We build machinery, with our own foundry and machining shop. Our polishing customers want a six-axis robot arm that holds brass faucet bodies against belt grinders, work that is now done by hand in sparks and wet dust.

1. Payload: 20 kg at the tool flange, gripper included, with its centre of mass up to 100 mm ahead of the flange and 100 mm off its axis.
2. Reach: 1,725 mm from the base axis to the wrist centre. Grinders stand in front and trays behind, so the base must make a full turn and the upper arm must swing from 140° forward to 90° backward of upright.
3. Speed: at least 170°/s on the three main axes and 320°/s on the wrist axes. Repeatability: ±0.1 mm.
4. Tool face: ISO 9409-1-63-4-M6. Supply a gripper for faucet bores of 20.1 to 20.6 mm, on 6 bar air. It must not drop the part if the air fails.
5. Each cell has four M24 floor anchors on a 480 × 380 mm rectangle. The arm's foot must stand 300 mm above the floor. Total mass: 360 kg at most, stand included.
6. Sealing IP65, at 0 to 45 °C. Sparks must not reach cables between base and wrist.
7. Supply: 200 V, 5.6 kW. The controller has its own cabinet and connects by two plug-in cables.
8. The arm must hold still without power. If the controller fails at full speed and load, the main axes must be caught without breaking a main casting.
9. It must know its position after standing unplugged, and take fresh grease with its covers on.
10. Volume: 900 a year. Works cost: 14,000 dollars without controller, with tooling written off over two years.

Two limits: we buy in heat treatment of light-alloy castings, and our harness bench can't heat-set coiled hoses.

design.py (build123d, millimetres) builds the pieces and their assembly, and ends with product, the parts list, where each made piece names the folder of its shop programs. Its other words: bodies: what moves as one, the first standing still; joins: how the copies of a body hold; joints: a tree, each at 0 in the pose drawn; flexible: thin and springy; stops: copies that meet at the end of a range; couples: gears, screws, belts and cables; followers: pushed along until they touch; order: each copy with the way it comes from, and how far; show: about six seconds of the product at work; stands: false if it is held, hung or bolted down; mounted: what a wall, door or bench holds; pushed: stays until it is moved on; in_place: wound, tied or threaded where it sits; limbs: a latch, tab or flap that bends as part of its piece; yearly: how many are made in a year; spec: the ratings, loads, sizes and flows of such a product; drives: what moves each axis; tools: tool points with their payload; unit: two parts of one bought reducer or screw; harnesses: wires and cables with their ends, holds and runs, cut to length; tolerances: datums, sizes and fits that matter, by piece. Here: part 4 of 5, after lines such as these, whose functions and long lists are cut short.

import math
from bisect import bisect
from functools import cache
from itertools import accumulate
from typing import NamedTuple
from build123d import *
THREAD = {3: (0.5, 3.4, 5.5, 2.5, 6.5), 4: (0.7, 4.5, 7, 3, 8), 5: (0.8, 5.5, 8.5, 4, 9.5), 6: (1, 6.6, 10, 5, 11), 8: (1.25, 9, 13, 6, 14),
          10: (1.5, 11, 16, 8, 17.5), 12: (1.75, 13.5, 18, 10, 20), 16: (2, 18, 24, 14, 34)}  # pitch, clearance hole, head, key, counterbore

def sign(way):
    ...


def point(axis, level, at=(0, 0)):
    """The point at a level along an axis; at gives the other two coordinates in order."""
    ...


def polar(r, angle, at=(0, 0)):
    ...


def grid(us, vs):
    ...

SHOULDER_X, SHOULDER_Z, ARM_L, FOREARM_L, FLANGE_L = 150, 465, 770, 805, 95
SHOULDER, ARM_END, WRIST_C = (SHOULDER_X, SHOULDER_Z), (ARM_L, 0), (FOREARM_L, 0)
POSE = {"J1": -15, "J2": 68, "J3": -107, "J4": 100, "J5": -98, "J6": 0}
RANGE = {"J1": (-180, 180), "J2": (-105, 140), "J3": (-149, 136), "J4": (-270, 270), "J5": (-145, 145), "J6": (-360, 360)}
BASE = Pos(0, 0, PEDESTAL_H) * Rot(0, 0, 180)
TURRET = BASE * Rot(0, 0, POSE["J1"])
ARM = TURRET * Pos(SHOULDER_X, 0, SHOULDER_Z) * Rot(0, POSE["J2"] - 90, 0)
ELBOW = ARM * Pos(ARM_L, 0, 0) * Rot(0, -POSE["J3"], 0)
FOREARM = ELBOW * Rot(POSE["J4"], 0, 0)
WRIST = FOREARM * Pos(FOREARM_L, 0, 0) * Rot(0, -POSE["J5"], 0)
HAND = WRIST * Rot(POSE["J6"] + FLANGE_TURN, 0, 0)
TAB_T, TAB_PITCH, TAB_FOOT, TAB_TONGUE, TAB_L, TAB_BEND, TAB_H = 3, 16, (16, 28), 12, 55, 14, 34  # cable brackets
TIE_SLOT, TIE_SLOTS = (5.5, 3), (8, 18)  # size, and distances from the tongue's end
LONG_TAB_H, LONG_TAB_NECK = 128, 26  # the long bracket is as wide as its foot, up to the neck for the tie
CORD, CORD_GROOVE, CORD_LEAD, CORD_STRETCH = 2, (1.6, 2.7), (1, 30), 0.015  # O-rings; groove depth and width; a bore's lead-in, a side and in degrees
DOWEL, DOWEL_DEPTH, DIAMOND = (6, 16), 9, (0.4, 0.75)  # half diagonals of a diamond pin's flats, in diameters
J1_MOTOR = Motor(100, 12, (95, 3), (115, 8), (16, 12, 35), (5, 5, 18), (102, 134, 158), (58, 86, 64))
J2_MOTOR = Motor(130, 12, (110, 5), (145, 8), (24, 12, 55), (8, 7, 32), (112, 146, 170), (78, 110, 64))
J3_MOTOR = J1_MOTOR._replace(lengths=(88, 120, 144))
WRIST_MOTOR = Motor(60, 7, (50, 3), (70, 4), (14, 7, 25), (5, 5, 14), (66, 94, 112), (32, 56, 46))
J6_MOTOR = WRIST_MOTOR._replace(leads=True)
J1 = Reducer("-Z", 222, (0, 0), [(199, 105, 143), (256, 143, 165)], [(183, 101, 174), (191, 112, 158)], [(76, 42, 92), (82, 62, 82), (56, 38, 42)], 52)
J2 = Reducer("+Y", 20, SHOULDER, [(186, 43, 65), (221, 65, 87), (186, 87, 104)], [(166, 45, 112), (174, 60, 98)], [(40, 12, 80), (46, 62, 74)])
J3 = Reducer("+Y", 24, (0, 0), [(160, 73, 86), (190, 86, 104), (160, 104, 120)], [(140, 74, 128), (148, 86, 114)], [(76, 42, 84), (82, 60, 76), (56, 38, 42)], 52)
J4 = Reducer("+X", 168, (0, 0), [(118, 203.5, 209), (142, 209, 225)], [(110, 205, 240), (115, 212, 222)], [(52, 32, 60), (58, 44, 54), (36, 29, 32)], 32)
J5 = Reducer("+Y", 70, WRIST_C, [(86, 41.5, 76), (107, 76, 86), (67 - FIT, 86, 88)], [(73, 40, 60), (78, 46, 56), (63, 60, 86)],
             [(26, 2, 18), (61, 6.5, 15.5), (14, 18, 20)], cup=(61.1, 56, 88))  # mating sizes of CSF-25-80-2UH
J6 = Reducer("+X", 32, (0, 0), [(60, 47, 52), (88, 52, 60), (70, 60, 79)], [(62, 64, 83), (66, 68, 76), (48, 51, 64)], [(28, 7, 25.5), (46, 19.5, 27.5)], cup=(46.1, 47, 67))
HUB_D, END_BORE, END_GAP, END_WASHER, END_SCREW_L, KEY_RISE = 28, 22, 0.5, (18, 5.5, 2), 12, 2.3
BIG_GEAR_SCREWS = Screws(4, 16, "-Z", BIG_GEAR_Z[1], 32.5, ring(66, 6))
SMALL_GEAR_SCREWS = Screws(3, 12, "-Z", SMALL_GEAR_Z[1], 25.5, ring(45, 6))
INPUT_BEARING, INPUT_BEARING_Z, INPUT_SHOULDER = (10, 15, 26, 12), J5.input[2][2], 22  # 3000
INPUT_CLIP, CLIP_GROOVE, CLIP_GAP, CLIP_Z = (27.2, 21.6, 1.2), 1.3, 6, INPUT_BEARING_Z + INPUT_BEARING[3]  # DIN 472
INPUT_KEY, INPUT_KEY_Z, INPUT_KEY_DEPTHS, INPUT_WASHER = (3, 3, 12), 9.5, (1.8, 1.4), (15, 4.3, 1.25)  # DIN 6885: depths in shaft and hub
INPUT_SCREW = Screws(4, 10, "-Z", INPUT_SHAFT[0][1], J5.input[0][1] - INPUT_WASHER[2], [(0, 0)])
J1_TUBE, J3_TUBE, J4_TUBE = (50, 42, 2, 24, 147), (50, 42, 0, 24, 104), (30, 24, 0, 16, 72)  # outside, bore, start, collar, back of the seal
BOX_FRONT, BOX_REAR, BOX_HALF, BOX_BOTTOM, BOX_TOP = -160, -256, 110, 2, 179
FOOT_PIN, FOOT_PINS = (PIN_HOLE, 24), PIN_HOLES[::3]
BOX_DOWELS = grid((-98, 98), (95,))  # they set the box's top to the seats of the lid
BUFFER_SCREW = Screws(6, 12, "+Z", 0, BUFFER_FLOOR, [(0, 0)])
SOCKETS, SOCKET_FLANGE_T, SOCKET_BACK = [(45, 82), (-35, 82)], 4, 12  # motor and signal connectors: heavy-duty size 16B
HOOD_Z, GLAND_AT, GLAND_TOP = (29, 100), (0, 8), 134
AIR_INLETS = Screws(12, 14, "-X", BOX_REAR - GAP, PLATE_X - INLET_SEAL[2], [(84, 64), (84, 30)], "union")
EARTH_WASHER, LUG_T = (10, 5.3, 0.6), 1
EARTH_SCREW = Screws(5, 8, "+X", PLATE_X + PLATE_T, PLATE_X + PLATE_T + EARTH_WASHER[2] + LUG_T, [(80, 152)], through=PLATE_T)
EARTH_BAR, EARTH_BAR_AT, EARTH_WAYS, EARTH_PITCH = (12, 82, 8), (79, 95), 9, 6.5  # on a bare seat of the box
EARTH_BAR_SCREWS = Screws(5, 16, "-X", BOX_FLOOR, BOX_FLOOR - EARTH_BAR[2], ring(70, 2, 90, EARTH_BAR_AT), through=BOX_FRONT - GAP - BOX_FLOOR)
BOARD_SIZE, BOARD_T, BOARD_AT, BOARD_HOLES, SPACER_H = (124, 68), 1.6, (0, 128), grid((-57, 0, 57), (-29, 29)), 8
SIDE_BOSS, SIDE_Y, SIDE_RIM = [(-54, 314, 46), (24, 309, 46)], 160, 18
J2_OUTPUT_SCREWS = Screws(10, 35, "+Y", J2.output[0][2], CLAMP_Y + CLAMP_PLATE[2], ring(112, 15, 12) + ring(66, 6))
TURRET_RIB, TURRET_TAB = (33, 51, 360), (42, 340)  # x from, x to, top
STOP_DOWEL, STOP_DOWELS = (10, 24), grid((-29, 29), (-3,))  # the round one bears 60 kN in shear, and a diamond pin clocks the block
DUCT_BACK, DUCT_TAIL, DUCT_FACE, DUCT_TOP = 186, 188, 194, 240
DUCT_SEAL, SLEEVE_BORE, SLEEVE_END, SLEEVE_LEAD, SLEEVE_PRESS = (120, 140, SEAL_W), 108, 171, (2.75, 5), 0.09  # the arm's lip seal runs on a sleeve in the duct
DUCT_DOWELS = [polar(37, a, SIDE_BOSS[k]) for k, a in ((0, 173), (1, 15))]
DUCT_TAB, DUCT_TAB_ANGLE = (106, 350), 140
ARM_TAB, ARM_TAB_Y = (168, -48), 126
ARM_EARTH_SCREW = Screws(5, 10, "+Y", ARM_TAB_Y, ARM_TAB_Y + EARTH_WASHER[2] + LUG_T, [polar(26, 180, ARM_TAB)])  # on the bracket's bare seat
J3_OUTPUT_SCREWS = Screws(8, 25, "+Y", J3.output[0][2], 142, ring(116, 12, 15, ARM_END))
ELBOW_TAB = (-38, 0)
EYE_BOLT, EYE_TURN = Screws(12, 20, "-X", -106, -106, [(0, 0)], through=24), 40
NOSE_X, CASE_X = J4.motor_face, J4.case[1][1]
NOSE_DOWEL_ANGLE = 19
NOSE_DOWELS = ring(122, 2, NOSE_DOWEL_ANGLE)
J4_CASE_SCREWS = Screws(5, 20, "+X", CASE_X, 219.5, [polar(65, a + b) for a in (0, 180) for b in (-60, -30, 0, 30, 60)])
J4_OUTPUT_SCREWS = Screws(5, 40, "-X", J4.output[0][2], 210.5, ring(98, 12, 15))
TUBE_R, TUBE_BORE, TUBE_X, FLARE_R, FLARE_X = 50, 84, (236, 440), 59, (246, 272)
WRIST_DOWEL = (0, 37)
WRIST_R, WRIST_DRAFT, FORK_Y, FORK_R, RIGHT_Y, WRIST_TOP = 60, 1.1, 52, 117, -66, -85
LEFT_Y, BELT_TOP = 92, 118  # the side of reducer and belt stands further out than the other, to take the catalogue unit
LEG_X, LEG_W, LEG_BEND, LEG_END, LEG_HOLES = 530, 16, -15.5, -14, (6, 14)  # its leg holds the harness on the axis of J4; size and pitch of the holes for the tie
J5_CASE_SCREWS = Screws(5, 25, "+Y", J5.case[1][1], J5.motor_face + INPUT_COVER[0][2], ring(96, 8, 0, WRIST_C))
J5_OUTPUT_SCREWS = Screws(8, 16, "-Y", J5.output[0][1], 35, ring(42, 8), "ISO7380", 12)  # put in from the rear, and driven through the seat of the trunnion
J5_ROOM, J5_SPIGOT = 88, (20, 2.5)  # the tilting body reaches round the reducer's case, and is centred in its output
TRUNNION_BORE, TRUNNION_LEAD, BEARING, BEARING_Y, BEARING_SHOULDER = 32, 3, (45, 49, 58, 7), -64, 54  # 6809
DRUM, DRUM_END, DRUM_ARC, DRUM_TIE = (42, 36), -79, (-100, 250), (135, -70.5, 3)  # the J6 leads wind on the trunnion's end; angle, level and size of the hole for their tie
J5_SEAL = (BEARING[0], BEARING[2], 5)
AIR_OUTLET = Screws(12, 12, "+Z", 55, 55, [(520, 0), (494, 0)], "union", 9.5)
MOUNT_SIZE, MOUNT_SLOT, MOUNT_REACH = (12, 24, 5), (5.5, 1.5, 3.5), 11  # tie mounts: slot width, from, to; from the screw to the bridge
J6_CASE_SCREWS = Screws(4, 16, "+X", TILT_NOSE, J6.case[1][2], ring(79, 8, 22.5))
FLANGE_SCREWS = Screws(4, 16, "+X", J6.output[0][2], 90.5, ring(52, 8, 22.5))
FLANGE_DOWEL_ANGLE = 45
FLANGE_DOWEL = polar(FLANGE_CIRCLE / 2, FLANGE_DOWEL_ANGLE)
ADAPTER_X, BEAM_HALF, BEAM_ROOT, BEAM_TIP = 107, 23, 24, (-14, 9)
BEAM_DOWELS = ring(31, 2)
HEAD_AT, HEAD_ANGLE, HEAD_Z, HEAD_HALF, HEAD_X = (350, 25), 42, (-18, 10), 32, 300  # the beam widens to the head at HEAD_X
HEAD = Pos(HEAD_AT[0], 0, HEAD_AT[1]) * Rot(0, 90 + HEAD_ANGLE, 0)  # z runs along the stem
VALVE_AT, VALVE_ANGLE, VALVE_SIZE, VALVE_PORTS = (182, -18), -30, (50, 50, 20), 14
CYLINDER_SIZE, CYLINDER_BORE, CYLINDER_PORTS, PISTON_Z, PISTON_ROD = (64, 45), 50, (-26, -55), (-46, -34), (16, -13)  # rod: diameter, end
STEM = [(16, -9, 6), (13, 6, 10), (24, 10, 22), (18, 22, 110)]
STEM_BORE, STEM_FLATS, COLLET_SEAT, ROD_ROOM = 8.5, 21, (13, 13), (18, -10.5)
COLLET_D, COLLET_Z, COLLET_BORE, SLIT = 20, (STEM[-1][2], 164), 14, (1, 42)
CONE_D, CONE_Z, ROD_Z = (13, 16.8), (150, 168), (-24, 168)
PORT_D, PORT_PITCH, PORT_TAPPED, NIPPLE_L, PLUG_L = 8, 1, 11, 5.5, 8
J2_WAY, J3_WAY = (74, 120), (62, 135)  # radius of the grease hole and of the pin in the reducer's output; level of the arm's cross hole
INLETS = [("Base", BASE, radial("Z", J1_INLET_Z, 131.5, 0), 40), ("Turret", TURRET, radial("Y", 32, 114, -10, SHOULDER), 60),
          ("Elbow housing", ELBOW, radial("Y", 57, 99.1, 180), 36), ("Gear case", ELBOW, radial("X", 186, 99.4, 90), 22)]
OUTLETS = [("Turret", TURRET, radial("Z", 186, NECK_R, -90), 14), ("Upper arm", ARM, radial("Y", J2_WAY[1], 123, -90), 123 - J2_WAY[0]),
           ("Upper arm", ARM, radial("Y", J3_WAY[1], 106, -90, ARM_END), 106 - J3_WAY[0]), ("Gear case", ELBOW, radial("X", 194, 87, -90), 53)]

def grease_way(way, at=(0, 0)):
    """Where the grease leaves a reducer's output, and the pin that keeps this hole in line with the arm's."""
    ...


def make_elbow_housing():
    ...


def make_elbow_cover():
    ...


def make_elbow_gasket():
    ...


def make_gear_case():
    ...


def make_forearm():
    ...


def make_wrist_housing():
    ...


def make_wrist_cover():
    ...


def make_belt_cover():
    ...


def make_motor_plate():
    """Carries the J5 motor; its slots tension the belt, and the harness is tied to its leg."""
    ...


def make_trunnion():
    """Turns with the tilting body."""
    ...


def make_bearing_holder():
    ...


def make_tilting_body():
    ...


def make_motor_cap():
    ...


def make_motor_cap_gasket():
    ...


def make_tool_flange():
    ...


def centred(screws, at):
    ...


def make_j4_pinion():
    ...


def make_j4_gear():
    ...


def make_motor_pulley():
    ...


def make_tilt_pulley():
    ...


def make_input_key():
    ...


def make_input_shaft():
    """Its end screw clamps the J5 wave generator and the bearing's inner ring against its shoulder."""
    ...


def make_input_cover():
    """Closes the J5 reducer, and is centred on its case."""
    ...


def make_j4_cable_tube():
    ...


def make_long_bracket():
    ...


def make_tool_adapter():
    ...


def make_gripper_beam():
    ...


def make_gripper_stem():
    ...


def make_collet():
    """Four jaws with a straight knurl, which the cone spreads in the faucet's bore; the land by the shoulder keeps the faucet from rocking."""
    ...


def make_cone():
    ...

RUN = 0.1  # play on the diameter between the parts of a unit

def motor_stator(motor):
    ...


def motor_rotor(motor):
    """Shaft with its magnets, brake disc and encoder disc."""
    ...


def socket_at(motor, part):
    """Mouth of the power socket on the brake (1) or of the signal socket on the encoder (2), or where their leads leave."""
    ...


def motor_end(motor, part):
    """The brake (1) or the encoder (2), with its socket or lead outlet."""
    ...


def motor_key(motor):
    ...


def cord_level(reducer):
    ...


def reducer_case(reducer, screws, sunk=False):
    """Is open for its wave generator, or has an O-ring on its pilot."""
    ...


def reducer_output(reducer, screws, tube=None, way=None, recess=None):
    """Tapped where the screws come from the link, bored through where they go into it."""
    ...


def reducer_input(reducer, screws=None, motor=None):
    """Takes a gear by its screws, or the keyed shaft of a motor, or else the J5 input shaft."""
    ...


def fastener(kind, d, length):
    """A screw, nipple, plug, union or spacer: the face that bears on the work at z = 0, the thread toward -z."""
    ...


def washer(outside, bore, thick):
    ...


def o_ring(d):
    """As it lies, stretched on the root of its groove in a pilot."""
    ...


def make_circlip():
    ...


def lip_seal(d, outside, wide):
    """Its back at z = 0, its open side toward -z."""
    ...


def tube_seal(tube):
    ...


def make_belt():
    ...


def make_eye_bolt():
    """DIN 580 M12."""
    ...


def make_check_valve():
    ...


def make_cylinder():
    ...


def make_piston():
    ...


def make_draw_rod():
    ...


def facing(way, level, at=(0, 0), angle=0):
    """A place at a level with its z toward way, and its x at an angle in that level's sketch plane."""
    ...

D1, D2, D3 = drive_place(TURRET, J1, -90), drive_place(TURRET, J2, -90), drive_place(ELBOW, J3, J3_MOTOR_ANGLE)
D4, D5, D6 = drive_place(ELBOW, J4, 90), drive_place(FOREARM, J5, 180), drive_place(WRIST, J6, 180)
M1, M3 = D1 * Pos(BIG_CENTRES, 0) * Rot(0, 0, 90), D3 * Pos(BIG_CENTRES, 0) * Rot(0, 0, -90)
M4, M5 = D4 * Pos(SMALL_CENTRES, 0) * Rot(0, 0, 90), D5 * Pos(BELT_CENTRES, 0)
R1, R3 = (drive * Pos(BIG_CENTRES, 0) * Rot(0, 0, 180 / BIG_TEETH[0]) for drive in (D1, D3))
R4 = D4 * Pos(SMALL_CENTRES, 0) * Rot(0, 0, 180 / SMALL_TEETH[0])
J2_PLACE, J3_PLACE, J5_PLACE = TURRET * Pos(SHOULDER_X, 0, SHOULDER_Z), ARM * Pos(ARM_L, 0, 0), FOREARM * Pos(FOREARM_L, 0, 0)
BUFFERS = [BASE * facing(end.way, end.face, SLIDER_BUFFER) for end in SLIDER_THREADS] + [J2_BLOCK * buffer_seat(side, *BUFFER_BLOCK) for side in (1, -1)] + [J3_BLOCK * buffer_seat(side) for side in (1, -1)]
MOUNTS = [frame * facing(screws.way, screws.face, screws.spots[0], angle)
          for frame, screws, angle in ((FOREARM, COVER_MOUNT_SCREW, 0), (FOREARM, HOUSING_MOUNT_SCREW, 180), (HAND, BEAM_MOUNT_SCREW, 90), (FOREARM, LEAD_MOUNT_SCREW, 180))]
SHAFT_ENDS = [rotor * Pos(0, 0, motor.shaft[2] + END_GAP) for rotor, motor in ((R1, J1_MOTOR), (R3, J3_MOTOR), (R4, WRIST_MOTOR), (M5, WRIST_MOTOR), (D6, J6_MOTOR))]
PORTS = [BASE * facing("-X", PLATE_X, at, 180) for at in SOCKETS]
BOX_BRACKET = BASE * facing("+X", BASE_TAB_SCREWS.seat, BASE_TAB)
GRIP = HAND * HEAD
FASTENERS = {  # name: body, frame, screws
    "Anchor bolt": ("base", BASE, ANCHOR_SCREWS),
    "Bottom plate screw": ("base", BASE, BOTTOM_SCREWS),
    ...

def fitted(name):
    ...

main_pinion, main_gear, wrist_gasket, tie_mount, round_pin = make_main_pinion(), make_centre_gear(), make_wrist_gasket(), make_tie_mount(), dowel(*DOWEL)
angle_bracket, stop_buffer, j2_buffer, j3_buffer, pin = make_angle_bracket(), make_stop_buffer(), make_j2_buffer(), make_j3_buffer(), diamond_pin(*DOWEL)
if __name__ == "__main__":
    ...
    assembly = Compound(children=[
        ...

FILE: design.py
        R3 * motor_rotor(J3_MOTOR),  # J3 motor rotor-1
        M3 * motor_end(J3_MOTOR, 1),  # J3 brake-1
        M3 * motor_end(J3_MOTOR, 2),  # J3 encoder-1
        ELBOW * make_elbow_housing(),  # Elbow housing-1
        ELBOW * facing("-Y", J3.motor_face, ELBOW_TAB) * make_long_bracket(),  # Long bracket-1
        ELBOW * make_elbow_gasket(),  # Elbow gasket-1
        ELBOW * make_elbow_cover(),  # Elbow cover-1
        ELBOW * facing("-X", EYE_BOLT.seat, angle=EYE_TURN) * make_eye_bolt(),  # Eye bolt-1
        ELBOW * make_gear_case(),  # Gear case-1
        ELBOW * facing("+X", NOSE_X - DOWEL[1] / 2, NOSE_DOWELS[0]) * round_pin,  # Dowel-1
        ELBOW * facing("+X", NOSE_X, NOSE_DOWELS[1], NOSE_DOWEL_ANGLE) * pin,  # Diamond pin-1
        ELBOW * reducer_case(J4, J4_CASE_SCREWS, sunk=True),  # J4 reducer case-1
        FOREARM * reducer_output(J4, J4_OUTPUT_SCREWS, J4_TUBE),  # J4 reducer output-1
        D4 * reducer_input(J4, SMALL_GEAR_SCREWS),  # J4 reducer input-1
        ELBOW * facing("+X", cord_level(J4)) * o_ring(J4.case[0][0]),  # J4 O-ring-1
        D4 * Pos(0, 0, J4_TUBE[4]) * tube_seal(J4_TUBE),  # J4 tube seal-1
        D4 * make_j4_cable_tube(),  # J4 cable tube-1
        D4 * make_j4_gear(),  # J4 gear-1
        R4 * make_j4_pinion(),  # J4 pinion-1
        *[rotor * motor_key(WRIST_MOTOR) for rotor in (R4, M5, D6)],  # Wrist key
        M4 * motor_stator(WRIST_MOTOR),  # J4 motor stator-1
        R4 * motor_rotor(WRIST_MOTOR),  # J4 motor rotor-1
        M4 * motor_end(WRIST_MOTOR, 1),  # J4 brake-1
        M4 * motor_end(WRIST_MOTOR, 2),  # J4 encoder-1
        FOREARM * make_forearm(),  # Forearm-1
        FOREARM * facing("-X", TUBE_X[1], WRIST_DOWEL, 90) * pin,  # Diamond pin-2
        FOREARM * make_wrist_housing(),  # Wrist housing-1
        *[place * tie_mount for place in MOUNTS],  # Tie mount
        *[FOREARM * side * wrist_gasket for side in (Pos(0, LEFT_Y + RIGHT_Y) * Rot(180, 0, 0), Pos())],  # Wrist gasket
        FOREARM * make_belt_cover(),  # Belt cover-1
        FOREARM * make_wrist_cover(),  # Wrist cover-1
        FOREARM * make_motor_plate(),  # Motor plate-1
        M5 * motor_stator(WRIST_MOTOR),  # J5 motor stator-1
        M5 * motor_rotor(WRIST_MOTOR),  # J5 motor rotor-1
        M5 * motor_end(WRIST_MOTOR, 1),  # J5 brake-1
        M5 * motor_end(WRIST_MOTOR, 2),  # J5 encoder-1
        M5 * make_motor_pulley(),  # Motor pulley-1
        D5 * make_tilt_pulley(),  # Tilt pulley-1
        D5 * make_belt(),  # Belt-1
        *[end * washer(*END_WASHER) for end in SHAFT_ENDS],  # End washer
        *[end * Pos(0, 0, END_WASHER[2]) * fastener("ISO4762", 5, END_SCREW_L) for end in SHAFT_ENDS],  # End screw, thread lock
        J5_PLACE * reducer_case(J5, J5_CASE_SCREWS),  # J5 reducer case-1
        WRIST * reducer_output(J5, J5_OUTPUT_SCREWS, recess=J5_SPIGOT),  # J5 reducer output-1
        D5 * reducer_input(J5),  # J5 reducer input-1
        D5 * make_input_cover(),  # Input cover-1
        D5 * Pos(0, 0, INPUT_BEARING_Z) * washer(INPUT_BEARING[1], INPUT_BEARING[0], INPUT_BEARING[3]),  # Input bearing inner ring-1
        D5 * Pos(0, 0, INPUT_BEARING_Z) * washer(INPUT_BEARING[2], INPUT_BEARING[1] + RUN, INPUT_BEARING[3]),  # Input bearing outer ring-1
        D5 * Pos(0, 0, CLIP_Z) * make_circlip(),  # Circlip-1
        D5 * make_input_shaft(),  # Input shaft-1
        D5 * make_input_key(),  # Input key-1
        D5 * Pos(0, 0, INPUT_SCREW.seat) * washer(*INPUT_WASHER),  # Input washer-1
        WRIST * make_trunnion(),  # Trunnion-1
        J5_PLACE * make_bearing_holder(),  # Bearing holder-1
        WRIST * facing("+Y", BEARING_Y) * washer(BEARING[1], BEARING[0], BEARING[3]),  # Bearing inner ring-1
        J5_PLACE * facing("+Y", BEARING_Y) * washer(BEARING[2], BEARING[1] + RUN, BEARING[3]),  # Bearing outer ring-1
        J5_PLACE * facing("+Y", -FORK_Y) * lip_seal(*J5_SEAL),  # Trunnion seal-1
        WRIST * make_tilting_body(),  # Tilting body-1
        WRIST * make_motor_cap_gasket(),  # Motor cap gasket-1
        WRIST * make_motor_cap(),  # Motor cap-1
        D6 * motor_stator(J6_MOTOR),  # J6 motor stator-1
        D6 * motor_rotor(J6_MOTOR),  # J6 motor rotor-1
        D6 * motor_end(J6_MOTOR, 1),  # J6 brake-1
        D6 * motor_end(J6_MOTOR, 2),  # J6 encoder-1
        WRIST * reducer_case(J6, J6_CASE_SCREWS),  # J6 reducer case-1
        HAND * reducer_output(J6, FLANGE_SCREWS),  # J6 reducer output-1
        D6 * reducer_input(J6, motor=J6_MOTOR),  # J6 reducer input-1
        HAND * make_tool_flange(),  # Tool flange-1

        HAND * facing("-X", FLANGE_L, FLANGE_DOWEL, FLANGE_DOWEL_ANGLE) * pin,  # Diamond pin-3
        HAND * make_tool_adapter(),  # Tool adapter-1
        HAND * make_gripper_beam(),  # Gripper beam-1
        HAND * make_check_valve(),  # Check valve-1
        GRIP * make_cylinder(),  # Cylinder-1
        GRIP * make_piston(),  # Piston-1
        GRIP * make_gripper_stem(),  # Gripper stem-1
        GRIP * make_collet(),  # Collet-1
        GRIP * Pos(0, 0, ROD_Z[1]) * make_draw_rod(),  # Draw rod-1
        GRIP * make_cone(),  # Cone-1
        TURRET * facing("+Y", SIDE_Y - DOWEL[1] / 2, DUCT_DOWELS[1]) * round_pin,  # Dowel-2
        TURRET * facing("+Y", SIDE_Y, DUCT_DOWELS[0]) * pin,  # Diamond pin-4
        HAND * facing("+X", ADAPTER_X - DOWEL[1] / 2, BEAM_DOWELS[0]) * round_pin,  # Dowel-3
        HAND * facing("-X", ADAPTER_X, BEAM_DOWELS[1]) * pin,  # Diamond pin-5
        ARM * facing("+Y", J2_OUTPUT_SCREWS.face, grease_way(J2_WAY)[1], 90) * pin,  # Diamond pin-6
        J3_PLACE * facing("+Y", J3_OUTPUT_SCREWS.face, grease_way(J3_WAY)[1], 90) * pin,  # Diamond pin-7
        BASE * facing("-X", BOX_FRONT + DOWEL[1] / 2, BOX_DOWELS[0]) * round_pin,  # Dowel-4
        BASE * facing("-X", BOX_FRONT, BOX_DOWELS[1]) * pin,  # Diamond pin-8
        *[frame * place * fastener("DIN71412", PORT_D, NIPPLE_L) for _, frame, place, _ in INLETS],  # Grease nipple
        *[frame * place * fastener("DIN906", PORT_D, PLUG_L) for _, frame, place, _ in OUTLETS],  # Drain plug
        *fitted("Anchor bolt"),  # Anchor bolt
        *fitted("Bottom plate screw"),  # Bottom plate screw
        *fitted("Base bracket screw"),  # Base bracket screw
        *fitted("J1 case screw"),  # J1 case screw
        *fitted("Box screw"),  # Box screw
        *fitted("Connector plate screw"),  # Connector plate screw
        *fitted("Grease pan screw"),  # Grease pan screw
        *fitted("Lid ear screw"),  # Lid ear screw
        *fitted("J1 stop screw"),  # J1 stop screw
        *fitted("Socket screw"),  # Socket screw
        *fitted("Air inlet"),  # Air inlet
        *fitted("Earth screw"),  # Earth screw
        *fitted("Earth bar screw"),  # Earth bar screw
        *fitted("Board spacer"),  # Board spacer
        *fitted("Board screw"),  # Board screw
        *fitted("J1 gear screw"),  # J1 gear screw
        *fitted("J1 output screw"),  # J1 output screw
        *fitted("J1 motor screw"),  # J1 motor screw
        *fitted("J1 vent screw"),  # J1 vent screw
        *fitted("J2 case screw"),  # J2 case screw
        *fitted("J2 motor screw"),  # J2 motor screw
        *fitted("J2 stop screw"),  # J2 stop screw
        *fitted("Turret bracket screw"),  # Turret bracket screw
        *fitted("Turret cover screw"),  # Turret cover screw
        *fitted("Duct screw"),  # Duct screw
        *fitted("Duct bracket screw"),  # Duct bracket screw
        *fitted("Duct cover screw"),  # Duct cover screw
        *fitted("J2 output screw"),  # J2 output screw
        *fitted("J3 output screw"),  # J3 output screw
        *fitted("Arm bracket screw"),  # Arm bracket screw
        *fitted("Arm earth screw"),  # Arm earth screw
        *fitted("Hatch screw, thread lock"),  # Hatch screw, thread lock
        *fitted("Arm cap screw"),  # Arm cap screw
        *fitted("J3 gear screw"),  # J3 gear screw
        *fitted("J3 case screw"),  # J3 case screw
        *fitted("J3 tube screw"),  # J3 tube screw
        *fitted("J3 motor screw"),  # J3 motor screw
        *fitted("J3 stop screw"),  # J3 stop screw
        *fitted("Elbow bracket screw"),  # Elbow bracket screw
        *fitted("Elbow cover screw"),  # Elbow cover screw
        *fitted("Gear case screw"),  # Gear case screw
        *fitted("J4 motor screw"),  # J4 motor screw
        *fitted("J4 case screw"),  # J4 case screw
        *fitted("J4 gear screw"),  # J4 gear screw
        *fitted("J4 output screw"),  # J4 output screw
        *fitted("Air outlet"),  # Air outlet
        *fitted("Wrist screw"),  # Wrist screw
        *fitted("J5 motor screw"),  # J5 motor screw
        *fitted("Motor plate screw"),  # Motor plate screw
        *fitted("J5 case screw"),  # J5 case screw
        *fitted("Holder screw, thread lock"),  # Holder screw, thread lock
        *fitted("Lead mount screw"),  # Lead mount screw
        *fitted("Left cover screw"),  # Left cover screw
        *fitted("Right cover screw"),  # Right cover screw
        *fitted("Cover mount screw"),  # Cover mount screw
        *fitted("Housing mount screw"),  # Housing mount screw
        *fitted("Tilt pulley screw"),  # Tilt pulley screw
        *fitted("Input end screw, thread lock"),  # Input end screw, thread lock
        *fitted("Trunnion screw, thread lock"),  # Trunnion screw, thread lock
        *fitted("J5 output screw"),  # J5 output screw
        *fitted("J6 motor screw"),  # J6 motor screw
        *fitted("J6 case screw"),  # J6 case screw
        *fitted("Motor cap screw"),  # Motor cap screw
        *fitted("Flange screw"),  # Flange screw
        *fitted("Tool screw"),  # Tool screw
        *fitted("Beam screw"),  # Beam screw
        *fitted("Valve screw"),  # Valve screw
        *fitted("Beam mount screw"),  # Beam mount screw
        *fitted("Cylinder screw"),  # Cylinder screw
    ])


# ---------------------------------------------------------------- product


def at(frame, *p):
    return [round(v, 4) for v in (frame * Pos(*p)).position]


def toward(frame, way):
    """A frame's axis, or any direction in it, in the product's frame."""
    v = point(way[1], sign(way)) if isinstance(way, str) else Vector(way).normalized()
    return [round(c, 7) for c in (frame * Pos(v)).position - frame.position]


def made(material, finish, *names, **more):
    return {name: {"folder": name.lower().replace(" ", "_"), "material": material, "finish": finish, **more} for name in names}


def bought(name, finish, material, grams, threads=()):
    return {"bought": name, "finish": finish, "material": material, "grams": grams, "threads": list(threads)}


def thread(male, d, start, end, pitch=0):
    return {"male": male, "d": d, "pitch": pitch or THREAD[d][0], "from": list(start), "to": list(end)}


def stud(screws):
    return thread(True, screws.d, (0, 0, 0), (0, 0, -screws.length))


def holes(screws):
    axis, floor = screws.way[1], screws.face - sign(screws.way) * screws.tap_depth
    return [thread(False, screws.d, point(axis, screws.face, spot), point(axis, floor, spot)) for spot in screws.spots]


def standard(screws):
    return {"union": bought("bulkhead push-in union M12 for 4 mm hose", "nickel", "brass", 18, [stud(screws)]),
            "spacer": bought("hexagon spacer M3 x 8, male and female", "nickel", "brass", 2, [stud(screws), thread(False, 3, (0, 0, SPACER_H), (0, 0, 1.5))]),
            }.get(screws.kind, {"bought": f"{screws.kind} M{screws.d}x{screws.length}"})


def servo(joint, motor, watts, torque, brake, grams, rpm=5000):
    name, tip = f"{joint} AC servo motor 200 V {watts} W {torque} N m {rpm} rpm, with brake 24 V {brake} N m, 17-bit absolute encoder and oil seal on the shaft", motor.shaft[2]
    return {f"{joint} motor stator": bought(name, "black paint", "steel", round(0.6 * grams)),
            f"{joint} motor rotor": bought(name, "steel", "steel", round(0.24 * grams), [thread(False, 5, (0, 0, tip), (0, 0, tip - END_SCREW_L))]),
            f"{joint} brake": bought(name, "dark grey paint", "steel", round(0.13 * grams)),
            f"{joint} encoder": bought(name, "red plastic", "PBT-GF30", round(0.03 * grams))}


def gearing(joint, name, grams, finish="steel", output=(), hub=()):
    return {f"{joint} reducer case": bought(name, finish, "steel", grams[0]),
            f"{joint} reducer output": bought(name, "steel", "steel", grams[1], output),
            f"{joint} reducer input": bought(name, "steel", "steel", grams[2], hub)}


def connector(kind, rating):
    name = f"heavy-duty connector set size 16B, {rating}: bulkhead housing with two levers, hood, inserts and gland M32"
    return {f"{kind} socket": bought(name, "grey paint", "aluminium", 220), f"{kind} hood": bought(name, "grey paint", "aluminium", 290), f"{kind} gland": bought(name, "nickel", "brass", 90)}


def copies(name):
    return [f"{name}-{k + 1}" for k in range(len(FASTENERS[name][2].spots))]


def firsts(*names):
    return [name if name.rpartition("-")[2].isdigit() else name + "-1" for name in names]


def link(body_name, *names):
    return firsts(*names) + [copy for name, (on, _, _) in FASTENERS.items() if on == body_name for copy in copies(name)]


def motor_case(joint):
    return [f"{joint} motor stator", f"{joint} brake", f"{joint} encoder"]


def hinge(name, on, moves, frame, way, **more):
    return {"name": name, "type": "hinge", "on": on, "moves": moves, "at": at(frame, 0, 0, 0), "axis": toward(frame, way), **more}


def main_axis(name, on, moves, frame, way):
    return hinge(name, on, moves, frame, way, range=[end - POSE[name] for end in RANGE[name]])


def jaw(number, angle):
    """A quarter of the collet, which bends outward at the root of its slits."""
    root, corner = COLLET_Z[1] - SLIT[1], polar(COLLET_D, angle)
    return {"name": f"jaw {number}", "of": "Collet-1", "box": [[*(min(v, 0) for v in corner), root], [*(max(v, 0) for v in corner), COLLET_Z[1] + 1]],
            "at": at(GRIP, *polar(8, angle), root), "axis": toward(GRIP, (*polar(1, angle + 90), 0)), "range": [0, 0.6]}


def first(*names):
    return {"put": [n if n[0] == "@" else firsts(n)[0] for n in names]}


def put(frame, way, travel, *names):
    return {**first(*names), "from": toward(frame, way), "travel": travel}


def screw(name, travel=150):
    _, frame, screws = FASTENERS[name]
    return put(frame, screws.way, travel, *copies(name))


def plugged(name, number):
    _, frame, place, _ = (INLETS if name == "Grease nipple" else OUTLETS)[number - 1]
    return put(frame * place, "+Z", 40, f"{name}-{number}")


def screw_from_side(name, lift):
    """A ring of screws round a limb: each is brought in from its own side, and driven with a long bit."""
    _, frame, screws = FASTENERS[name]
    return [{"put": [copy], "path": [[lift * c for c in toward(frame, screws.way)], [150 * c for c in toward(frame, point(screws.way[1], 0, spot))]]} for copy, spot in zip(copies(name), screws.spots)]


def aside(name, steps, frame, way, travel):
    """A group that is built on the bench, and then fitted."""
    return [{"group": name, "steps": steps}, put(frame, way, travel, "@" + name)]


def reducer_steps(joint, frame=None, way=None):
    return [first(*(f"{joint} reducer {part}" for part in ("case", "output", "input")))] + ([put(frame, way, 80, f"{joint} O-ring")] if frame else [])


def motor_steps(joint, rotor, key, wheel=None, end=0, plate=()):
    steps = [first(*motor_case(joint), f"{joint} motor rotor"), put(rotor, "+X", 100, key), *plate]
    return steps + [put(rotor, "+Z", 60, name) for name in (wheel, f"End washer-{end}", f"End screw, thread lock-{end}") if wheel]


def buffer_steps(cup, *screws):
    return [put(BUFFERS[number - 1], "+Z", 70, copy) for k, number in enumerate(screws, 1) for copy in (f"{cup}-{k}", f"Buffer screw-{number}")]


def covered(frame, way, travel, gasket, cover, screws):
    return [put(frame, way, travel, gasket), put(frame, way, travel, cover), screw(screws, travel)]


def fit(axis, d, level, at=(0, 0), size="H7", **more):
    return {"at": list(point(axis, level, at)), "d": d, "size": size, "ra": 1.6, **more}


def case_fit(reducer, **more):
    d, start, end = reducer.case[0]
    return fit(reducer.way[1], d, (start + end) / 2, reducer.at, **more)


def output_fit(reducer, screws, at=(0, 0), **more):
    d, start, end = reducer.output[0]
    return fit(reducer.way[1], d, screws.face + math.copysign(2, start + end - 2 * screws.face), at, **more)


def motor_fit(reducer, motor, at):
    """Sets the centre distance of the gears, or keeps the shaft in line with the reducer's input."""
    return fit(reducer.way[1], motor.pilot[0], reducer.motor_face + 2 * sign(reducer.way), at, position=0.06)


def tube_fit(reducer, tube):
    """The seat of a cable tube."""
    return fit(reducer.way[1], tube[0], reducer.motor_face + sign(reducer.way) * (tube[3] - 8), position=0.06)


def turned_drawing(*features):
    return {"general": "ISO 2768-mK", "datums": [features[0]["at"]], "features": list(features)}


def drawing(screws, *features):
    """Datum A is the face that the screws go into, B the first of the bores."""
    axis, (u, v) = screws.way[1], screws.spots[0]
    return {"general": "ISO 2768-mK", "datums": [list(point(axis, screws.face, (u, v + screws.d))), features[0]["at"]], "features": list(features)}


# ---------------------------------------------------------------- wiring
# The controller stands in its own cabinet; its two cables end at the sockets on the connector plate.
# Motors: six inverters, 200 V three-phase, by the power socket: J1 11 A, J2 16 A, J3 8 A, J4 to J6 2.6 A; three times that for seconds.
# Brakes: six 24 V outputs by the power socket, 0.9 A on J1 to J3 and 0.3 A on J4 to J6; without current they hold.
# Stop: the buttons on cabinet and pendant open the contactors ahead of the inverters, and drop the brake outputs.
# Encoders: 5 V 0.6 A and six RS-485 pairs by the signal socket, through the battery board (fuse 1.1 A); its 3.6 V cell keeps the turn counters.
# Earth: from the power socket's leading PE terminal to the earth bar in the connector box, which four screws on bare seats bond to the base; from the bar one core to each motor, one to the upper arm, and one to the connector plate.
# Screens: each encoder cable's screen goes by pin 6 and one of the board's spacers to the box.
# Twist: over J1 to J4 the fine-stranded wires and the 3 mm cables lie loose and greased in a wide sleeve, so that each twists by itself, by 600 degrees a metre at most.
# At J5 nothing twists: the J6 leads are tied to the trunnion, and wind on its end like a clock spring.
# Air: two lines of 6 bar from the cell's 5/2 valve, to the outlets on the wrist housing; the check valves keep the grip if the air fails.
POWER = {"J1": ("Mega-Fit", 14, 11, 16, 0.9), "J2": ("Mega-Fit", 12, 16, 16, 0.9), "J3": ("Mega-Fit", 16, 8, 16, 0.9),
         **dict.fromkeys(("J4", "J5", "J6"), ("Mini-Fit", 22, 2.6, 24, 0.3))}  # plug; gauge and amps of the motor, and of the brake
POWER_CORES = {"U": "red", "V": "white", "W": "black", "PE": "green-yellow", "BRAKE+": "yellow", "BRAKE-": "blue"}
EARTH_WIRE, TIE_OUT = "AWG12 flex PTFE 600 V green-yellow", TAB_BEND + 2 * TAB_T + 7.5
AIR_LINES = ("grip", "release")
COIL_Y, COIL_R = -74.5, (24, 44)


def led(frame, *points):
    return [at(frame, *p) for p in points]


def sleeved(*via):
    return {"via": list(via), "cover": "grey sleeve"}


def end_on(copy, by, frame, place, out, row=None, **more):
    return {"on": firsts(copy)[0], "by": by, "at": at(frame, *place), "out": toward(frame, out), **({"row": toward(frame, row)} if row else {}), **more}


def socket_end(copy, port, rows, count, pitch):
    pins = grid([pitch * (k - (rows - 1) / 2) for k in range(rows)], [pitch * (k - (count - 1) / 2) for k in range(count)])
    return end_on(copy, "ferrule", port, (0, 0, -SOCKET_BACK), "-Z", pins={str(k): at(port, *spot, -SOCKET_BACK) for k, spot in enumerate(pins, 1)})


def tie(copy, frame, place, along):
    return {"tie": copy, "at": at(frame, *place), "along": toward(frame, along)}


def motor_ends(joint, frame, motor):
    plugs = (("power", "brake", POWER[joint][0] + " 2x3"), ("signal", "encoder", "Micro-Fit 2x3"))
    return {f"{joint} {name}": end_on(f"{joint} {part}", "lead" if motor.leads else by, frame, socket_at(motor, k), "+Z" if motor.leads else "+X", "+Y", **({"pitch": 1} if motor.leads else {"keyed": "numbered sleeve"}))
            for k, (name, part, by) in enumerate(plugs, 1)}


def inline(name, by, place, out, mate, **more):
    return {"by": by + " 2x3", "body": "forearm", "at": at(FOREARM, *place), "out": toward(FOREARM, out), "row": toward(FOREARM, "+Z"), "mates": f"{mate}.{name}", **more}


def inline_pairs(out, mate, **more):
    return {"J6 power pair": inline("J6 power pair", "Mini-Fit", (610, -62, -22), out, mate, **more), "J6 signal pair": inline("J6 signal pair", "Micro-Fit", (612, -62, 20), out, mate, **more)}


def power_wires(joint, source, first_pin, target, earth=None):
    _, gauge, amps, brake_gauge, brake = POWER[joint]
    return [[core if core == "PE" else f"{joint} {core}", earth if earth and core == "PE" else f"{source}.{first_pin + k}", f"{target}.{k + 1}",
             f"AWG{gauge if k < 4 else brake_gauge} flex PTFE 600 V {colour}", (amps, amps, amps, 0, brake, brake)[k]] for k, (core, colour) in enumerate(POWER_CORES.items())]


def bar_end(*ways):
    x, (y, z) = EARTH_BAR_SCREWS.seat, EARTH_BAR_AT
    levels = [z + EARTH_PITCH * (way - (EARTH_WAYS + 1) / 2) for way in ways]
    return end_on("Earth bar", "ferrule", BASE, (x, y, sum(levels) / len(ways)), "-X", pins={str(way): at(BASE, x, y, level) for way, level in zip(ways, levels)})


def encoder_cores(joint):
    cores = (("+5V", "red", 0.1), ("GND", "black", 0.1), ("VBAT", "orange", 0.001), (f"{joint}_A", "blue", 0.02), (f"{joint}_B", "white", 0.02), ("SCREEN", "grey", 0))
    return [[net, str(k), str(k), colour, amps] for k, (net, colour, amps) in enumerate(cores, 1)]


def encoder_cable(joint, start, end, cores="6x0.08 PTFE", d=3):
    return {"kind": f"{cores} screened twisted-pair robot cable", "d": d, "from": start, "to": end, "cores": encoder_cores(joint)}


def on_mount(number, rise=4.5):
    return tie(f"Tie mount-{number}", MOUNTS[number - 1], (0, MOUNT_REACH, MOUNT_SIZE[2] + rise), "+X")


def clock_spring():
    """The turns of the J6 leads, from their tie on the trunnion outward."""
    return [at(FOREARM, *point("Y", COIL_Y, polar(min(COIL_R[0] + sweep / 7, COIL_R[1]), DRUM_TIE[0] + POSE["J5"] - sweep, WRIST_C))) for sweep in range(45, 496, 45)]


def hose(start, end):
    return {"kind": "black PU hose", "d": 4, "from": start, "to": end}


def valve_port(across, way, **more):
    middle = HAND * facing("+Y", BEAM_HALF + VALVE_SIZE[2] / 2, VALVE_AT, VALVE_ANGLE)
    return end_on("Check valve", "fitting", middle, point(way[1], sign(way) * VALVE_SIZE[0] / 2, (across, 0)), way, **more)


def target(joint, name):
    return f"{joint} {name}" + " pair" * (joint == "J6")


LINK_CORES = [(f"{joint}_{line}", colour, 0.02) for joint in POWER for line, colour in (("A", "blue"), ("B", "white"))] + [("CELL_SENSE", "orange", 0), ("GND", "grey", 0.3), ("GND", "black", 0.3), ("+5V_IN", "red", 0.6)]
HARNESSES = [
    {"name": "J6 leads", "after": "J6 motor screw-1",
     "ends": {**motor_ends("J6", D6, J6_MOTOR), **inline_pairs("+X", "Arm", fitted_in_place=True)},
     "holds": {"motor": {"at": at(WRIST, -24, -33, 0), "along": toward(WRIST, "+X")}, "fork": on_mount(4, 3),
               "drum": tie("Trunnion-1", WRIST, point("Y", COIL_Y, polar(COIL_R[0], DRUM_TIE[0])), point("Y", 0, polar(1, DRUM_TIE[0] - 90)))},
     "runs": [["J6 power", 21, "motor"], ["J6 signal", 44, "motor"], sleeved("motor", 100, *led(WRIST, (0, -38, 4), (8, -54, 2), (-4, -70, -8), (-17, -74, -2)), "drum"),
              sleeved("drum", 450, *clock_spring(), "fork"), ["fork", 95, "J6 power pair"], ["fork", 110, at(FOREARM, 668, -72, -4), "J6 signal pair"]],
     "wires": power_wires("J6", "J6 power pair", 1, "J6 power"),
     "cables": [encoder_cable("J6", "J6 signal pair", "J6 signal", "6x0.05 PTFE", 2.7)]},
    {"name": "Signal link", "after": "Board screw-1",
     "ends": {"board": {"board": "Battery board-1", "ref": "J7"},
              "socket": socket_end("Signal socket", PORTS[1], 2, 8, 6.8)},
     "runs": [{"via": ["board", 150, *led(BASE, (-206, -44, 146), (-212, -62, 112), (-220, -44, 88)), "socket"], "cover": "twisted"}],
     "wires": [[net, f"board.{k}", f"socket.{k}", f"AWG26 PTFE {colour}", amps] for k, (net, colour, amps) in enumerate(LINK_CORES, 1)]},
    {"name": "Arm", "after": "Board screw-1",
     "ends": {"socket": socket_end("Power socket", PORTS[0], 4, 10, 6),
              "earth": bar_end(*range(1, 8)),
              "arm earth": end_on("Arm earth screw", "ring M5", ARM, point("Y", ARM_EARTH_SCREW.seat - LUG_T, ARM_EARTH_SCREW.spots[0]), "+Z", "+Y"),
              **{f"{line} in": end_on(f"Air inlet-{k + 1}", "fitting", BASE, (AIR_INLETS.seat + AIR_INLETS.length, *AIR_INLETS.spots[k]), "+X") for k, line in enumerate(AIR_LINES)},
              **{f"{line} out": end_on(f"Air outlet-{k + 1}", "fitting", FOREARM, (*AIR_OUTLET.spots[k], AIR_OUTLET.seat - AIR_OUTLET.length), "-Z") for k, line in enumerate(AIR_LINES)},
              **{f"board {joint}": {"board": "Battery board-1", "ref": joint, "keyed": "numbered sleeve"} for joint in POWER},
              **motor_ends("J1", M1, J1_MOTOR), **motor_ends("J2", D2, J2_MOTOR), **motor_ends("J3", M3, J3_MOTOR), **motor_ends("J4", M4, WRIST_MOTOR), **motor_ends("J5", M5, WRIST_MOTOR),
              **inline_pairs("-X", "J6 leads")},
     "holds": {"box": tie("Angle bracket-1", BOX_BRACKET, (TIE_OUT + 2, 0, 21), "+Z"),
               "turret": tie("Flat bracket-1", TURRET, (0, -12.7, TURRET_TAB[1]), "+Z"),
               "duct": tie("Angle bracket-2", TURRET * facing("+Y", DUCT_FACE, DUCT_TAB, DUCT_TAB_ANGLE), (TIE_OUT, 0, 21), "+Y"),
               "arm": tie("Angle bracket-3", ARM, (ARM_TAB[0], 148, ARM_TAB[1] + TIE_OUT), "+X"),
               "elbow": tie("Long bracket-1", ELBOW, (ELBOW_TAB[0] + TIE_OUT, J3.motor_face - LONG_TAB_H + sum(TIE_SLOTS) / 2, 0), "-Y"),
               "forearm": tie("Motor plate-1", FOREARM, (LEG_X, 0, 0), "+X")},
     "runs": [sleeved("socket", 165, "box"), ["earth", 185, *led(BASE, (-206, 62, 70), (-204, 0, 40)), "box"], ["grip in", 200, "box"], ["release in", 200, "box"],
              *([f"board {joint}", 170 - 10 * k, at(BASE, -222, 10 - 12 * k, 92), "box"] for k, joint in enumerate(POWER)),
              sleeved("box", 550, *led(BASE, (-70, -56, 42), (0, -58, 26), (36, -24, 26), (4, 0, 54), (0, 0, 100), (0, 0, 215)), "turret"),
              sleeved("turret", 200, *led(TURRET, (-8, -14, 372), (-56, -24, 352), (-98, -52, 340)), "J1 power"),
              ["turret", 175, *led(TURRET, (-6, -18, 376), (-50, -30, 370), (-78, -56, 366)), "J1 signal"],
              sleeved("turret", 245, *led(TURRET, (32, -24, 374), (80, -60, 346), (132, -100, 344)), "J2 power"),
              ["turret", 250, *led(TURRET, (28, -28, 376), (90, -90, 366), (134, -130, 384)), "J2 signal"],
              sleeved("turret", 365, *led(TURRET, (8, 12, 378), (2, 42, 346), (0, 92, 314), (14, 170, 306), (44, 210, 322)), "duct"),
              sleeved("duct", 345, *led(TURRET, (122, 208, 424), (150, 182, 465)), at(ARM, 70, 152, -8), "arm"),
              ["arm", 130, *led(ARM, (196, 138, -14), (180, 122, -4), (152, 126, -4)), "arm earth"],
              sleeved("arm", 885, *led(ARM, (420, 140, -30), (660, 152, -10), (735, 182, 0), (ARM_L, 150, 0)), at(ELBOW, -4, 60, 0), "elbow"),
              sleeved("elbow", 215, *led(ELBOW, (12, -119, 4), (70, -102, 10), (120, -82, -6)), "J3 power"),
              ["elbow", 185, *led(ELBOW, (10, -120, -2), (66, -116, 4), (100, -108, -20)), "J3 signal"],
              sleeved("elbow", 180, *led(ELBOW, (8, -118, 12), (62, -108, 44)), "J4 power"),
              ["elbow", 170, *led(ELBOW, (4, -118, 14), (46, -100, 48)), "J4 signal"],
              sleeved("elbow", 670, *led(ELBOW, (10, -119, 6), (34, -96, 12), (42, -44, 12), (66, -6, 11), (96, 0, 5), (160, 0, 0), (250, 0, 0)), at(FOREARM, 455, 0, 0), "forearm"),
              ["forearm", 125, *led(FOREARM, (552, 14, 0), (540, 32, 4), (522, 18, 12)), "grip out"],
              ["forearm", 140, *led(FOREARM, (552, -14, 2), (536, -32, 6), (502, -14, 12)), "release out"],
              sleeved("forearm", 60, "J5 power"),
              ["forearm", 80, at(FOREARM, 558, -20, 0), "J5 signal"],
              sleeved("forearm", 105, at(FOREARM, 556, -32, -14), "J6 power pair"),
              ["forearm", 110, at(FOREARM, 560, -32, 14), "J6 signal pair"]],
     "wires": [*(wire for k, joint in enumerate(POWER) for wire in power_wires(joint, "socket", 6 * k + 1, target(joint, "power"), f"earth.{k + 1}")),
               ["PE", "earth.7", "arm earth.1", f"AWG{POWER['J3'][1]} flex PTFE 600 V green-yellow"]],
     "cables": [*(hose(f"{line} in", f"{line} out") for line in AIR_LINES), *(encoder_cable(joint, f"board {joint}", target(joint, "signal")) for joint in POWER)]},
    {"name": "Earth link", "after": "Board screw-1",
     "ends": {"bar": bar_end(8), "socket": end_on("Power socket", "ferrule", PORTS[0], (0, 36, -SOCKET_BACK), "-Z")},
     "runs": [["bar", 125, *led(BASE, (-204, 68, 124), (-212, 36, 146), (-226, 32, 126)), "socket"]],
     "wires": [["PE", "bar.8", "socket.1", EARTH_WIRE]]},
    {"name": "Plate earth", "after": "Board screw-1",
     "ends": {"bar": bar_end(9), "plate": end_on("Earth screw", "ring M5", BASE, (EARTH_SCREW.seat - LUG_T, *EARTH_SCREW.spots[0]), "-Z", "+X")},
     "runs": [["bar", 125, *led(BASE, (-208, 84, 104), (-236, 84, 96)), "plate"]],
     "wires": [["PE", "bar.9", "plate.1", EARTH_WIRE]]},
    *({"name": f"{kind} cable",
       "ends": {"hood": end_on(f"{kind} socket", "heavy-duty", port, (*GLAND_AT, GLAND_TOP), "+Z", drawn=f"{kind} gland-1"),
                "cabinet": {"by": "open", "at": at(port, 0, -4, GLAND_TOP + 90), "out": toward(port, (0, 0.27, -1))}},
       "runs": [["hood", 91, "cabinet"]],
       "cables": [{"kind": f"screened {kind.lower()} cable to the controller", "d": d, "from": "hood", "to": "cabinet"}]} for kind, port, d in (("Power", PORTS[0], 24), ("Signal", PORTS[1], 16))),
    {"name": "Tool hoses",
     "ends": {**{f"{line} outlet": end_on(f"Air outlet-{k + 1}", "fitting", FOREARM, (*AIR_OUTLET.spots[k], AIR_OUTLET.seat + 24), "+Z") for k, line in enumerate(AIR_LINES)},
              "valve": valve_port(0, "+X", row="+Y", pitch=VALVE_PORTS)},
     "holds": {"cover": on_mount(1), "housing": on_mount(2), "beam": on_mount(3)},
     "runs": [["grip outlet", 142, at(FOREARM, 548, -8, 104), "housing"], ["release outlet", 177, at(FOREARM, 530, -14, 110), "housing"],
              {"via": ["housing", 145, at(FOREARM, 688, -80, 54), "cover"], "cover": "bonded"},
              {"via": ["cover", 640, *led(FOREARM, (835, -100, 12), (845, -165, -80)), *led(HAND, (200, 150, 30), (250, 70, 90)), "beam"], "cover": "grey spiral"},
              {"via": ["beam", 78, at(HAND, 240, 33, -34), "valve"], "cover": "bonded"}],
     "cables": [hose(f"{line} outlet", "valve") for line in AIR_LINES]},
    *({"name": f"Cylinder {line} hose",
       "ends": {"valve": valve_port(VALVE_PORTS * (0.5 - k), "-Y"), "cylinder": end_on("Cylinder", "fitting", GRIP, (0, CYLINDER_SIZE[0] / 2, CYLINDER_PORTS[k]), "+Y")},
       "runs": [["valve", 180, *led(HAND, (240, 62, 44 + 16 * k), (305 - 18 * k, 74, 44 + 18 * k)), "cylinder"]],
       "cables": [hose("valve", "cylinder")]} for k, line in enumerate(AIR_LINES)),
]


WHITE = "#e4e1da paint"
JAWS = [jaw(k + 1, 45 + 90 * k) for k in range(4)]
CYLINDER = "compact air cylinder, bore 50, stroke 5, double acting, pulls 1050 N at 6 bar"
J5_BEARING = "sealed deep groove ball bearing 6809-2RS, 45 x 58 x 7"
J5_INPUT_BEARING = "sealed double row angular contact ball bearing 3000-2RS, 10 x 26 x 12"
RATIO = {"J1": 36.75, "J2": 145, "J3": 32.5, "J4": -50, "J5": -80, "J6": -50}

product = {
    "name": "Six-axis industrial robot arm",
    "yearly": 900,
    "pieces": {
        **made("mild steel S235", "dark grey paint", "Pedestal foot", "Pedestal column", "Pedestal top"),
        **made("ductile iron", WHITE, "Base", "Turret"),
        # Upper arm, elbow housing, gear case, forearm, wrist housing and tilting body are heat treated to T6 before they are machined
        **made("aluminium A356", WHITE, "Connector box", "Turret cover", "Shoulder duct", "Duct cover", "Upper arm", "Arm cap", "Elbow housing", "Elbow cover", "Gear case",
               "Forearm", "Wrist housing", "Belt cover", "Wrist cover", "Tilting body", "Motor cap"),
        **made("mild steel S235", WHITE, "Bottom plate", "Connector plate"),
        **made("structural steel S355", WHITE, "Box lid", "Stop keeper"),
        **made("structural steel S355", "zinc steel", "Stop buffer", "J2 buffer", "J3 buffer"),
        **made("aluminium 5052-H32", WHITE, "Arm hatch"),
        **made("steel C45", WHITE, "Stop block", "Buffer block"),
        **made("steel C45", "zinc steel", "Stop slider"),
        **made("mild steel S235", "zinc steel", "Motor plate", "Clamp plate", "Flat bracket", "Angle bracket", "Long bracket"),
        **made("alloy steel 42CrMo4", "blackened steel", "Main pinion", "Centre gear", "J4 pinion", "J4 gear"),
        **made("alloy steel 42CrMo4", "blackened steel", "Tool flange", "Trunnion", "Input shaft", "Collet"),
        **made("alloy steel 42CrMo4", "blackened steel", "Cone", threads=[thread(False, 8, (0, 0, CONE_Z[0]), (0, 0, CONE_Z[1]))]),
        **made("steel C45", "blackened steel", "J1 cable tube", "J3 cable tube", "J4 cable tube"),
        **made("alloy steel 42CrMo4", "nickel", "Gripper stem", threads=[thread(True, STEM[0][0], (0, 0, STEM[0][2]), (0, 0, STEM[0][1]))]),
        **made("aluminium 7075-T6", "aluminium", "Motor pulley", "Tilt pulley", "Input cover", "Bearing holder"),
        **made("aluminium 6061-T6", "aluminium", "Grease pan"),
        **made("aluminium 6061-T6", "black anodised", "Tool adapter"),
        **made("aluminium 6061-T6", "black anodised", "Gripper beam", threads=[thread(False, STEM[0][0], at(HEAD, 0, 0, HEAD_Z[1]), at(HEAD, 0, 0, ROD_ROOM[1]))]),
        **made("rubber NBR", "black rubber", "Bottom gasket", "Box gasket", "Plate gasket", "Pan gasket", "Turret gasket", "Duct gasket", "Duct cover gasket",
               "Cap gasket", "Elbow gasket", "Motor cap gasket"),
        **made("foam", "black foam", "Turret strip", "Lid gasket", "Hatch gasket", "Wrist gasket"),
        **made("aluminium 6061-T6", "grey hard anodised", "Seal sleeve"),
        **made("FR4", "green plastic", "Battery board"),
        **servo("J1", J1_MOTOR, 2000, 6.37, 8, 6400), **servo("J2", J2_MOTOR, 3000, 9.55, 16, 11500), **servo("J3", J3_MOTOR, 1500, 4.77, 8, 5600),
        **servo("J4", WRIST_MOTOR, 400, 1.27, 1.4, 1600, 6000), **servo("J5", WRIST_MOTOR, 400, 1.27, 1.4, 1600, 6000), **servo("J6", J6_MOTOR, 400, 1.27, 1.4, 1600, 6000),
        **gearing("J1", "hollow cycloidal reducer size 120C, ratio 36.75, with angular contact main bearings for 3920 N m and output seal", (4500, 12800, 1060), WHITE, hub=holes(BIG_GEAR_SCREWS)),
        **gearing("J2", "cycloidal reducer size 125N, ratio 145, with angular contact main bearings and output seal", (3500, 9860, 540), output=holes(J2_OUTPUT_SCREWS)),
        **gearing("J3", "hollow cycloidal reducer size 35C, ratio 32.5, with angular contact main bearings and output seal", (2400, 5150, 890), output=holes(centred(J3_OUTPUT_SCREWS, ARM_END)), hub=holes(BIG_GEAR_SCREWS)),
        **gearing("J4", "hollow strain wave reducer size 32, ratio 50, with crossed roller bearing and output seal", (730, 2040, 330), WHITE, hub=holes(SMALL_GEAR_SCREWS)),
        **gearing("J5", "cup type strain wave reducer CSF-25-80-2UH, ratio 80, 63 N m rated and 137 N m peak, with crossed roller bearing and output seal", (760, 600, 140), output=holes(J5_OUTPUT_SCREWS)),
        **gearing("J6", "strain wave reducer size 20, ratio 50, with crossed roller bearing and output seal", (430, 410, 140), "blackened steel", output=holes(FLANGE_SCREWS)),
        **{f"{name} O-ring": {"bought": f"ORING {(d - 2 * CORD_GROOVE[0]) / (1 + CORD_STRETCH):.0f}x{CORD}"}
           for name, (d, *_) in (("J1", J1.case[0]), ("J2", J2.case[0]), ("J3", J3.case[0]), ("J4", J4.case[0]), ("J3 tube", J3_TUBE))},
        "Tube seal": bought("rotary shaft lip seal 50 x 62 x 7 FKM", "brown rubber", "rubber FKM", 14),
        "J4 tube seal": bought("rotary shaft lip seal 30 x 42 x 7 FKM", "brown rubber", "rubber FKM", 8),
        "Duct seal": bought("rotary shaft lip seal with dust lip {} x {} x {} NBR".format(*DUCT_SEAL), "black rubber", "rubber NBR", 45),
        "Trunnion seal": bought("rotary shaft lip seal with dust lip {} x {} x {} NBR".format(*J5_SEAL), "black rubber", "rubber NBR", 9),
        "Grease nipple": bought("grease nipple DIN 71412 A M8 x 1", "zinc steel", "steel", 5, [thread(True, PORT_D, (0, 0, 0), (0, 0, -NIPPLE_L), PORT_PITCH)]),
        "Drain plug": bought("taper plug DIN 906 M8 x 1", "zinc steel", "steel", 2, [thread(True, PORT_D, (0, 0, 0), (0, 0, -PLUG_L), PORT_PITCH)]),
        "Pinion key": bought("parallel key DIN 6885 A 5 x 5 x 18", "steel", "steel C45", 3),
        "J2 key": bought("parallel key DIN 6885 A 8 x 7 x 32", "steel", "steel C45", 13),
        "Wrist key": bought("parallel key DIN 6885 A 5 x 5 x 14", "steel", "steel C45", 3),

        "End washer": bought("large washer ISO 7094, 5.5 x 18 x 2", "zinc steel", "steel", 4),
        "End screw, thread lock": {"bought": f"ISO4762 M5x{END_SCREW_L}"},
        "Buffer screw": standard(BUFFER_SCREW),
        "Belt": bought("toothed belt HTD 500-5M-9", "black rubber", "rubber CR", 18),
        "Bearing inner ring": bought(J5_BEARING, "steel", "steel", 14),
        "Bearing outer ring": bought(J5_BEARING, "steel", "steel", 26),
        "Input bearing inner ring": bought(J5_INPUT_BEARING, "steel", "steel", 9),
        "Input bearing outer ring": bought(J5_INPUT_BEARING, "steel", "steel", 16),
        "Circlip": {**bought("internal circlip DIN 472 26 x 1.2", "blackened steel", "spring steel", 1.6), "flexible": True},
        "Input key": bought("parallel key DIN 6885 A {} x {} x {}".format(*INPUT_KEY), "steel", "steel C45", 0.8),
        "Input washer": bought("large washer 4.3 x 15 x 1.25", "zinc steel", "steel", 1.6),
        "Stop dowel": bought("hardened dowel pin ISO 8734, {} m6 x {}".format(*STOP_DOWEL), "steel", "steel", 15),
        "Stop diamond pin": bought("diamond dowel pin {} x {}, hardened and ground, shank p6".format(*STOP_DOWEL), "steel", "steel", 12),
        "Dowel": {"bought": "ISO2338 {}x{}".format(*DOWEL)},
        "Diamond pin": bought("diamond dowel pin 6 x 16, hardened and ground, shank p6", "steel", "steel", 3),
        "Foot dowel": {"bought": "ISO2338 {}x{}".format(*FOOT_PIN)},
        "Foot diamond pin": bought("diamond dowel pin 8 x 24, hardened and ground, shank p6", "steel", "steel", 8),
        "Earth bar": bought(f"earth terminal bar, {EARTH_WAYS} spring terminals for 0.25 to 6 mm2", "brass", "brass", 55),
        "Inlet nut": {"bought": "ISO4035 M12"},
        "Inlet seal": bought("bonded seal for M12, 12.7 x 18 x 1.5, steel with NBR lip", "zinc steel", "steel", 1.3),
        "Earth lock washer": bought("serrated lock washer DIN 6798 A 5.3", "zinc steel", "spring steel", 0.3),
        "Anchor washer": {"bought": "ISO7089 M16"},
        "Eye bolt": bought("lifting eye bolt DIN 580 M12", WHITE, "steel", 170, [stud(EYE_BOLT)]),
        **connector("Power", "40 poles, 500 V 16 A"), **connector("Signal", "16 poles, 500 V 16 A"),
        "Tie mount": bought("screw-on cable tie mount 12 x 24, for M4", "white plastic", "PA66", 1),
        "Check valve": bought("pneumatic double pilot-operated check valve block, push-in 4 mm", "aluminium", "aluminium", 110),
        "Cylinder": bought(CYLINDER, "dark grey paint", "aluminium", 150),
        "Piston": bought(CYLINDER, "steel", "steel", 45, [thread(False, 8, (0, 0, -6), (0, 0, ROD_Z[0] - 3))]),
        "Draw rod": {"bought": f"ROD M8x{ROD_Z[1] - ROD_Z[0]}"},
        **{name: standard(screws) for name, (_, _, screws) in FASTENERS.items()},
    },
    "bodies": {
        "base": link("base", "Pedestal foot", "Base"),
        "turret": link("turret", "Turret", "J1 reducer output", "J1 cable tube", *motor_case("J1"), *motor_case("J2"), "J2 reducer case", "J2 O-ring", "Turret gasket", "Turret strip",
                       "Turret cover", "Flat bracket-1", "Duct gasket", "Shoulder duct", "Seal sleeve", "Angle bracket-2", "Duct cover gasket", "Duct cover", "Buffer block", "Stop dowel", "Stop diamond pin",
                       "J2 buffer-1", "J2 buffer-2", "Buffer screw-3", "Buffer screw-4", "Dowel-2", "Diamond pin-4", "Grease nipple-2", "Drain plug-1"),
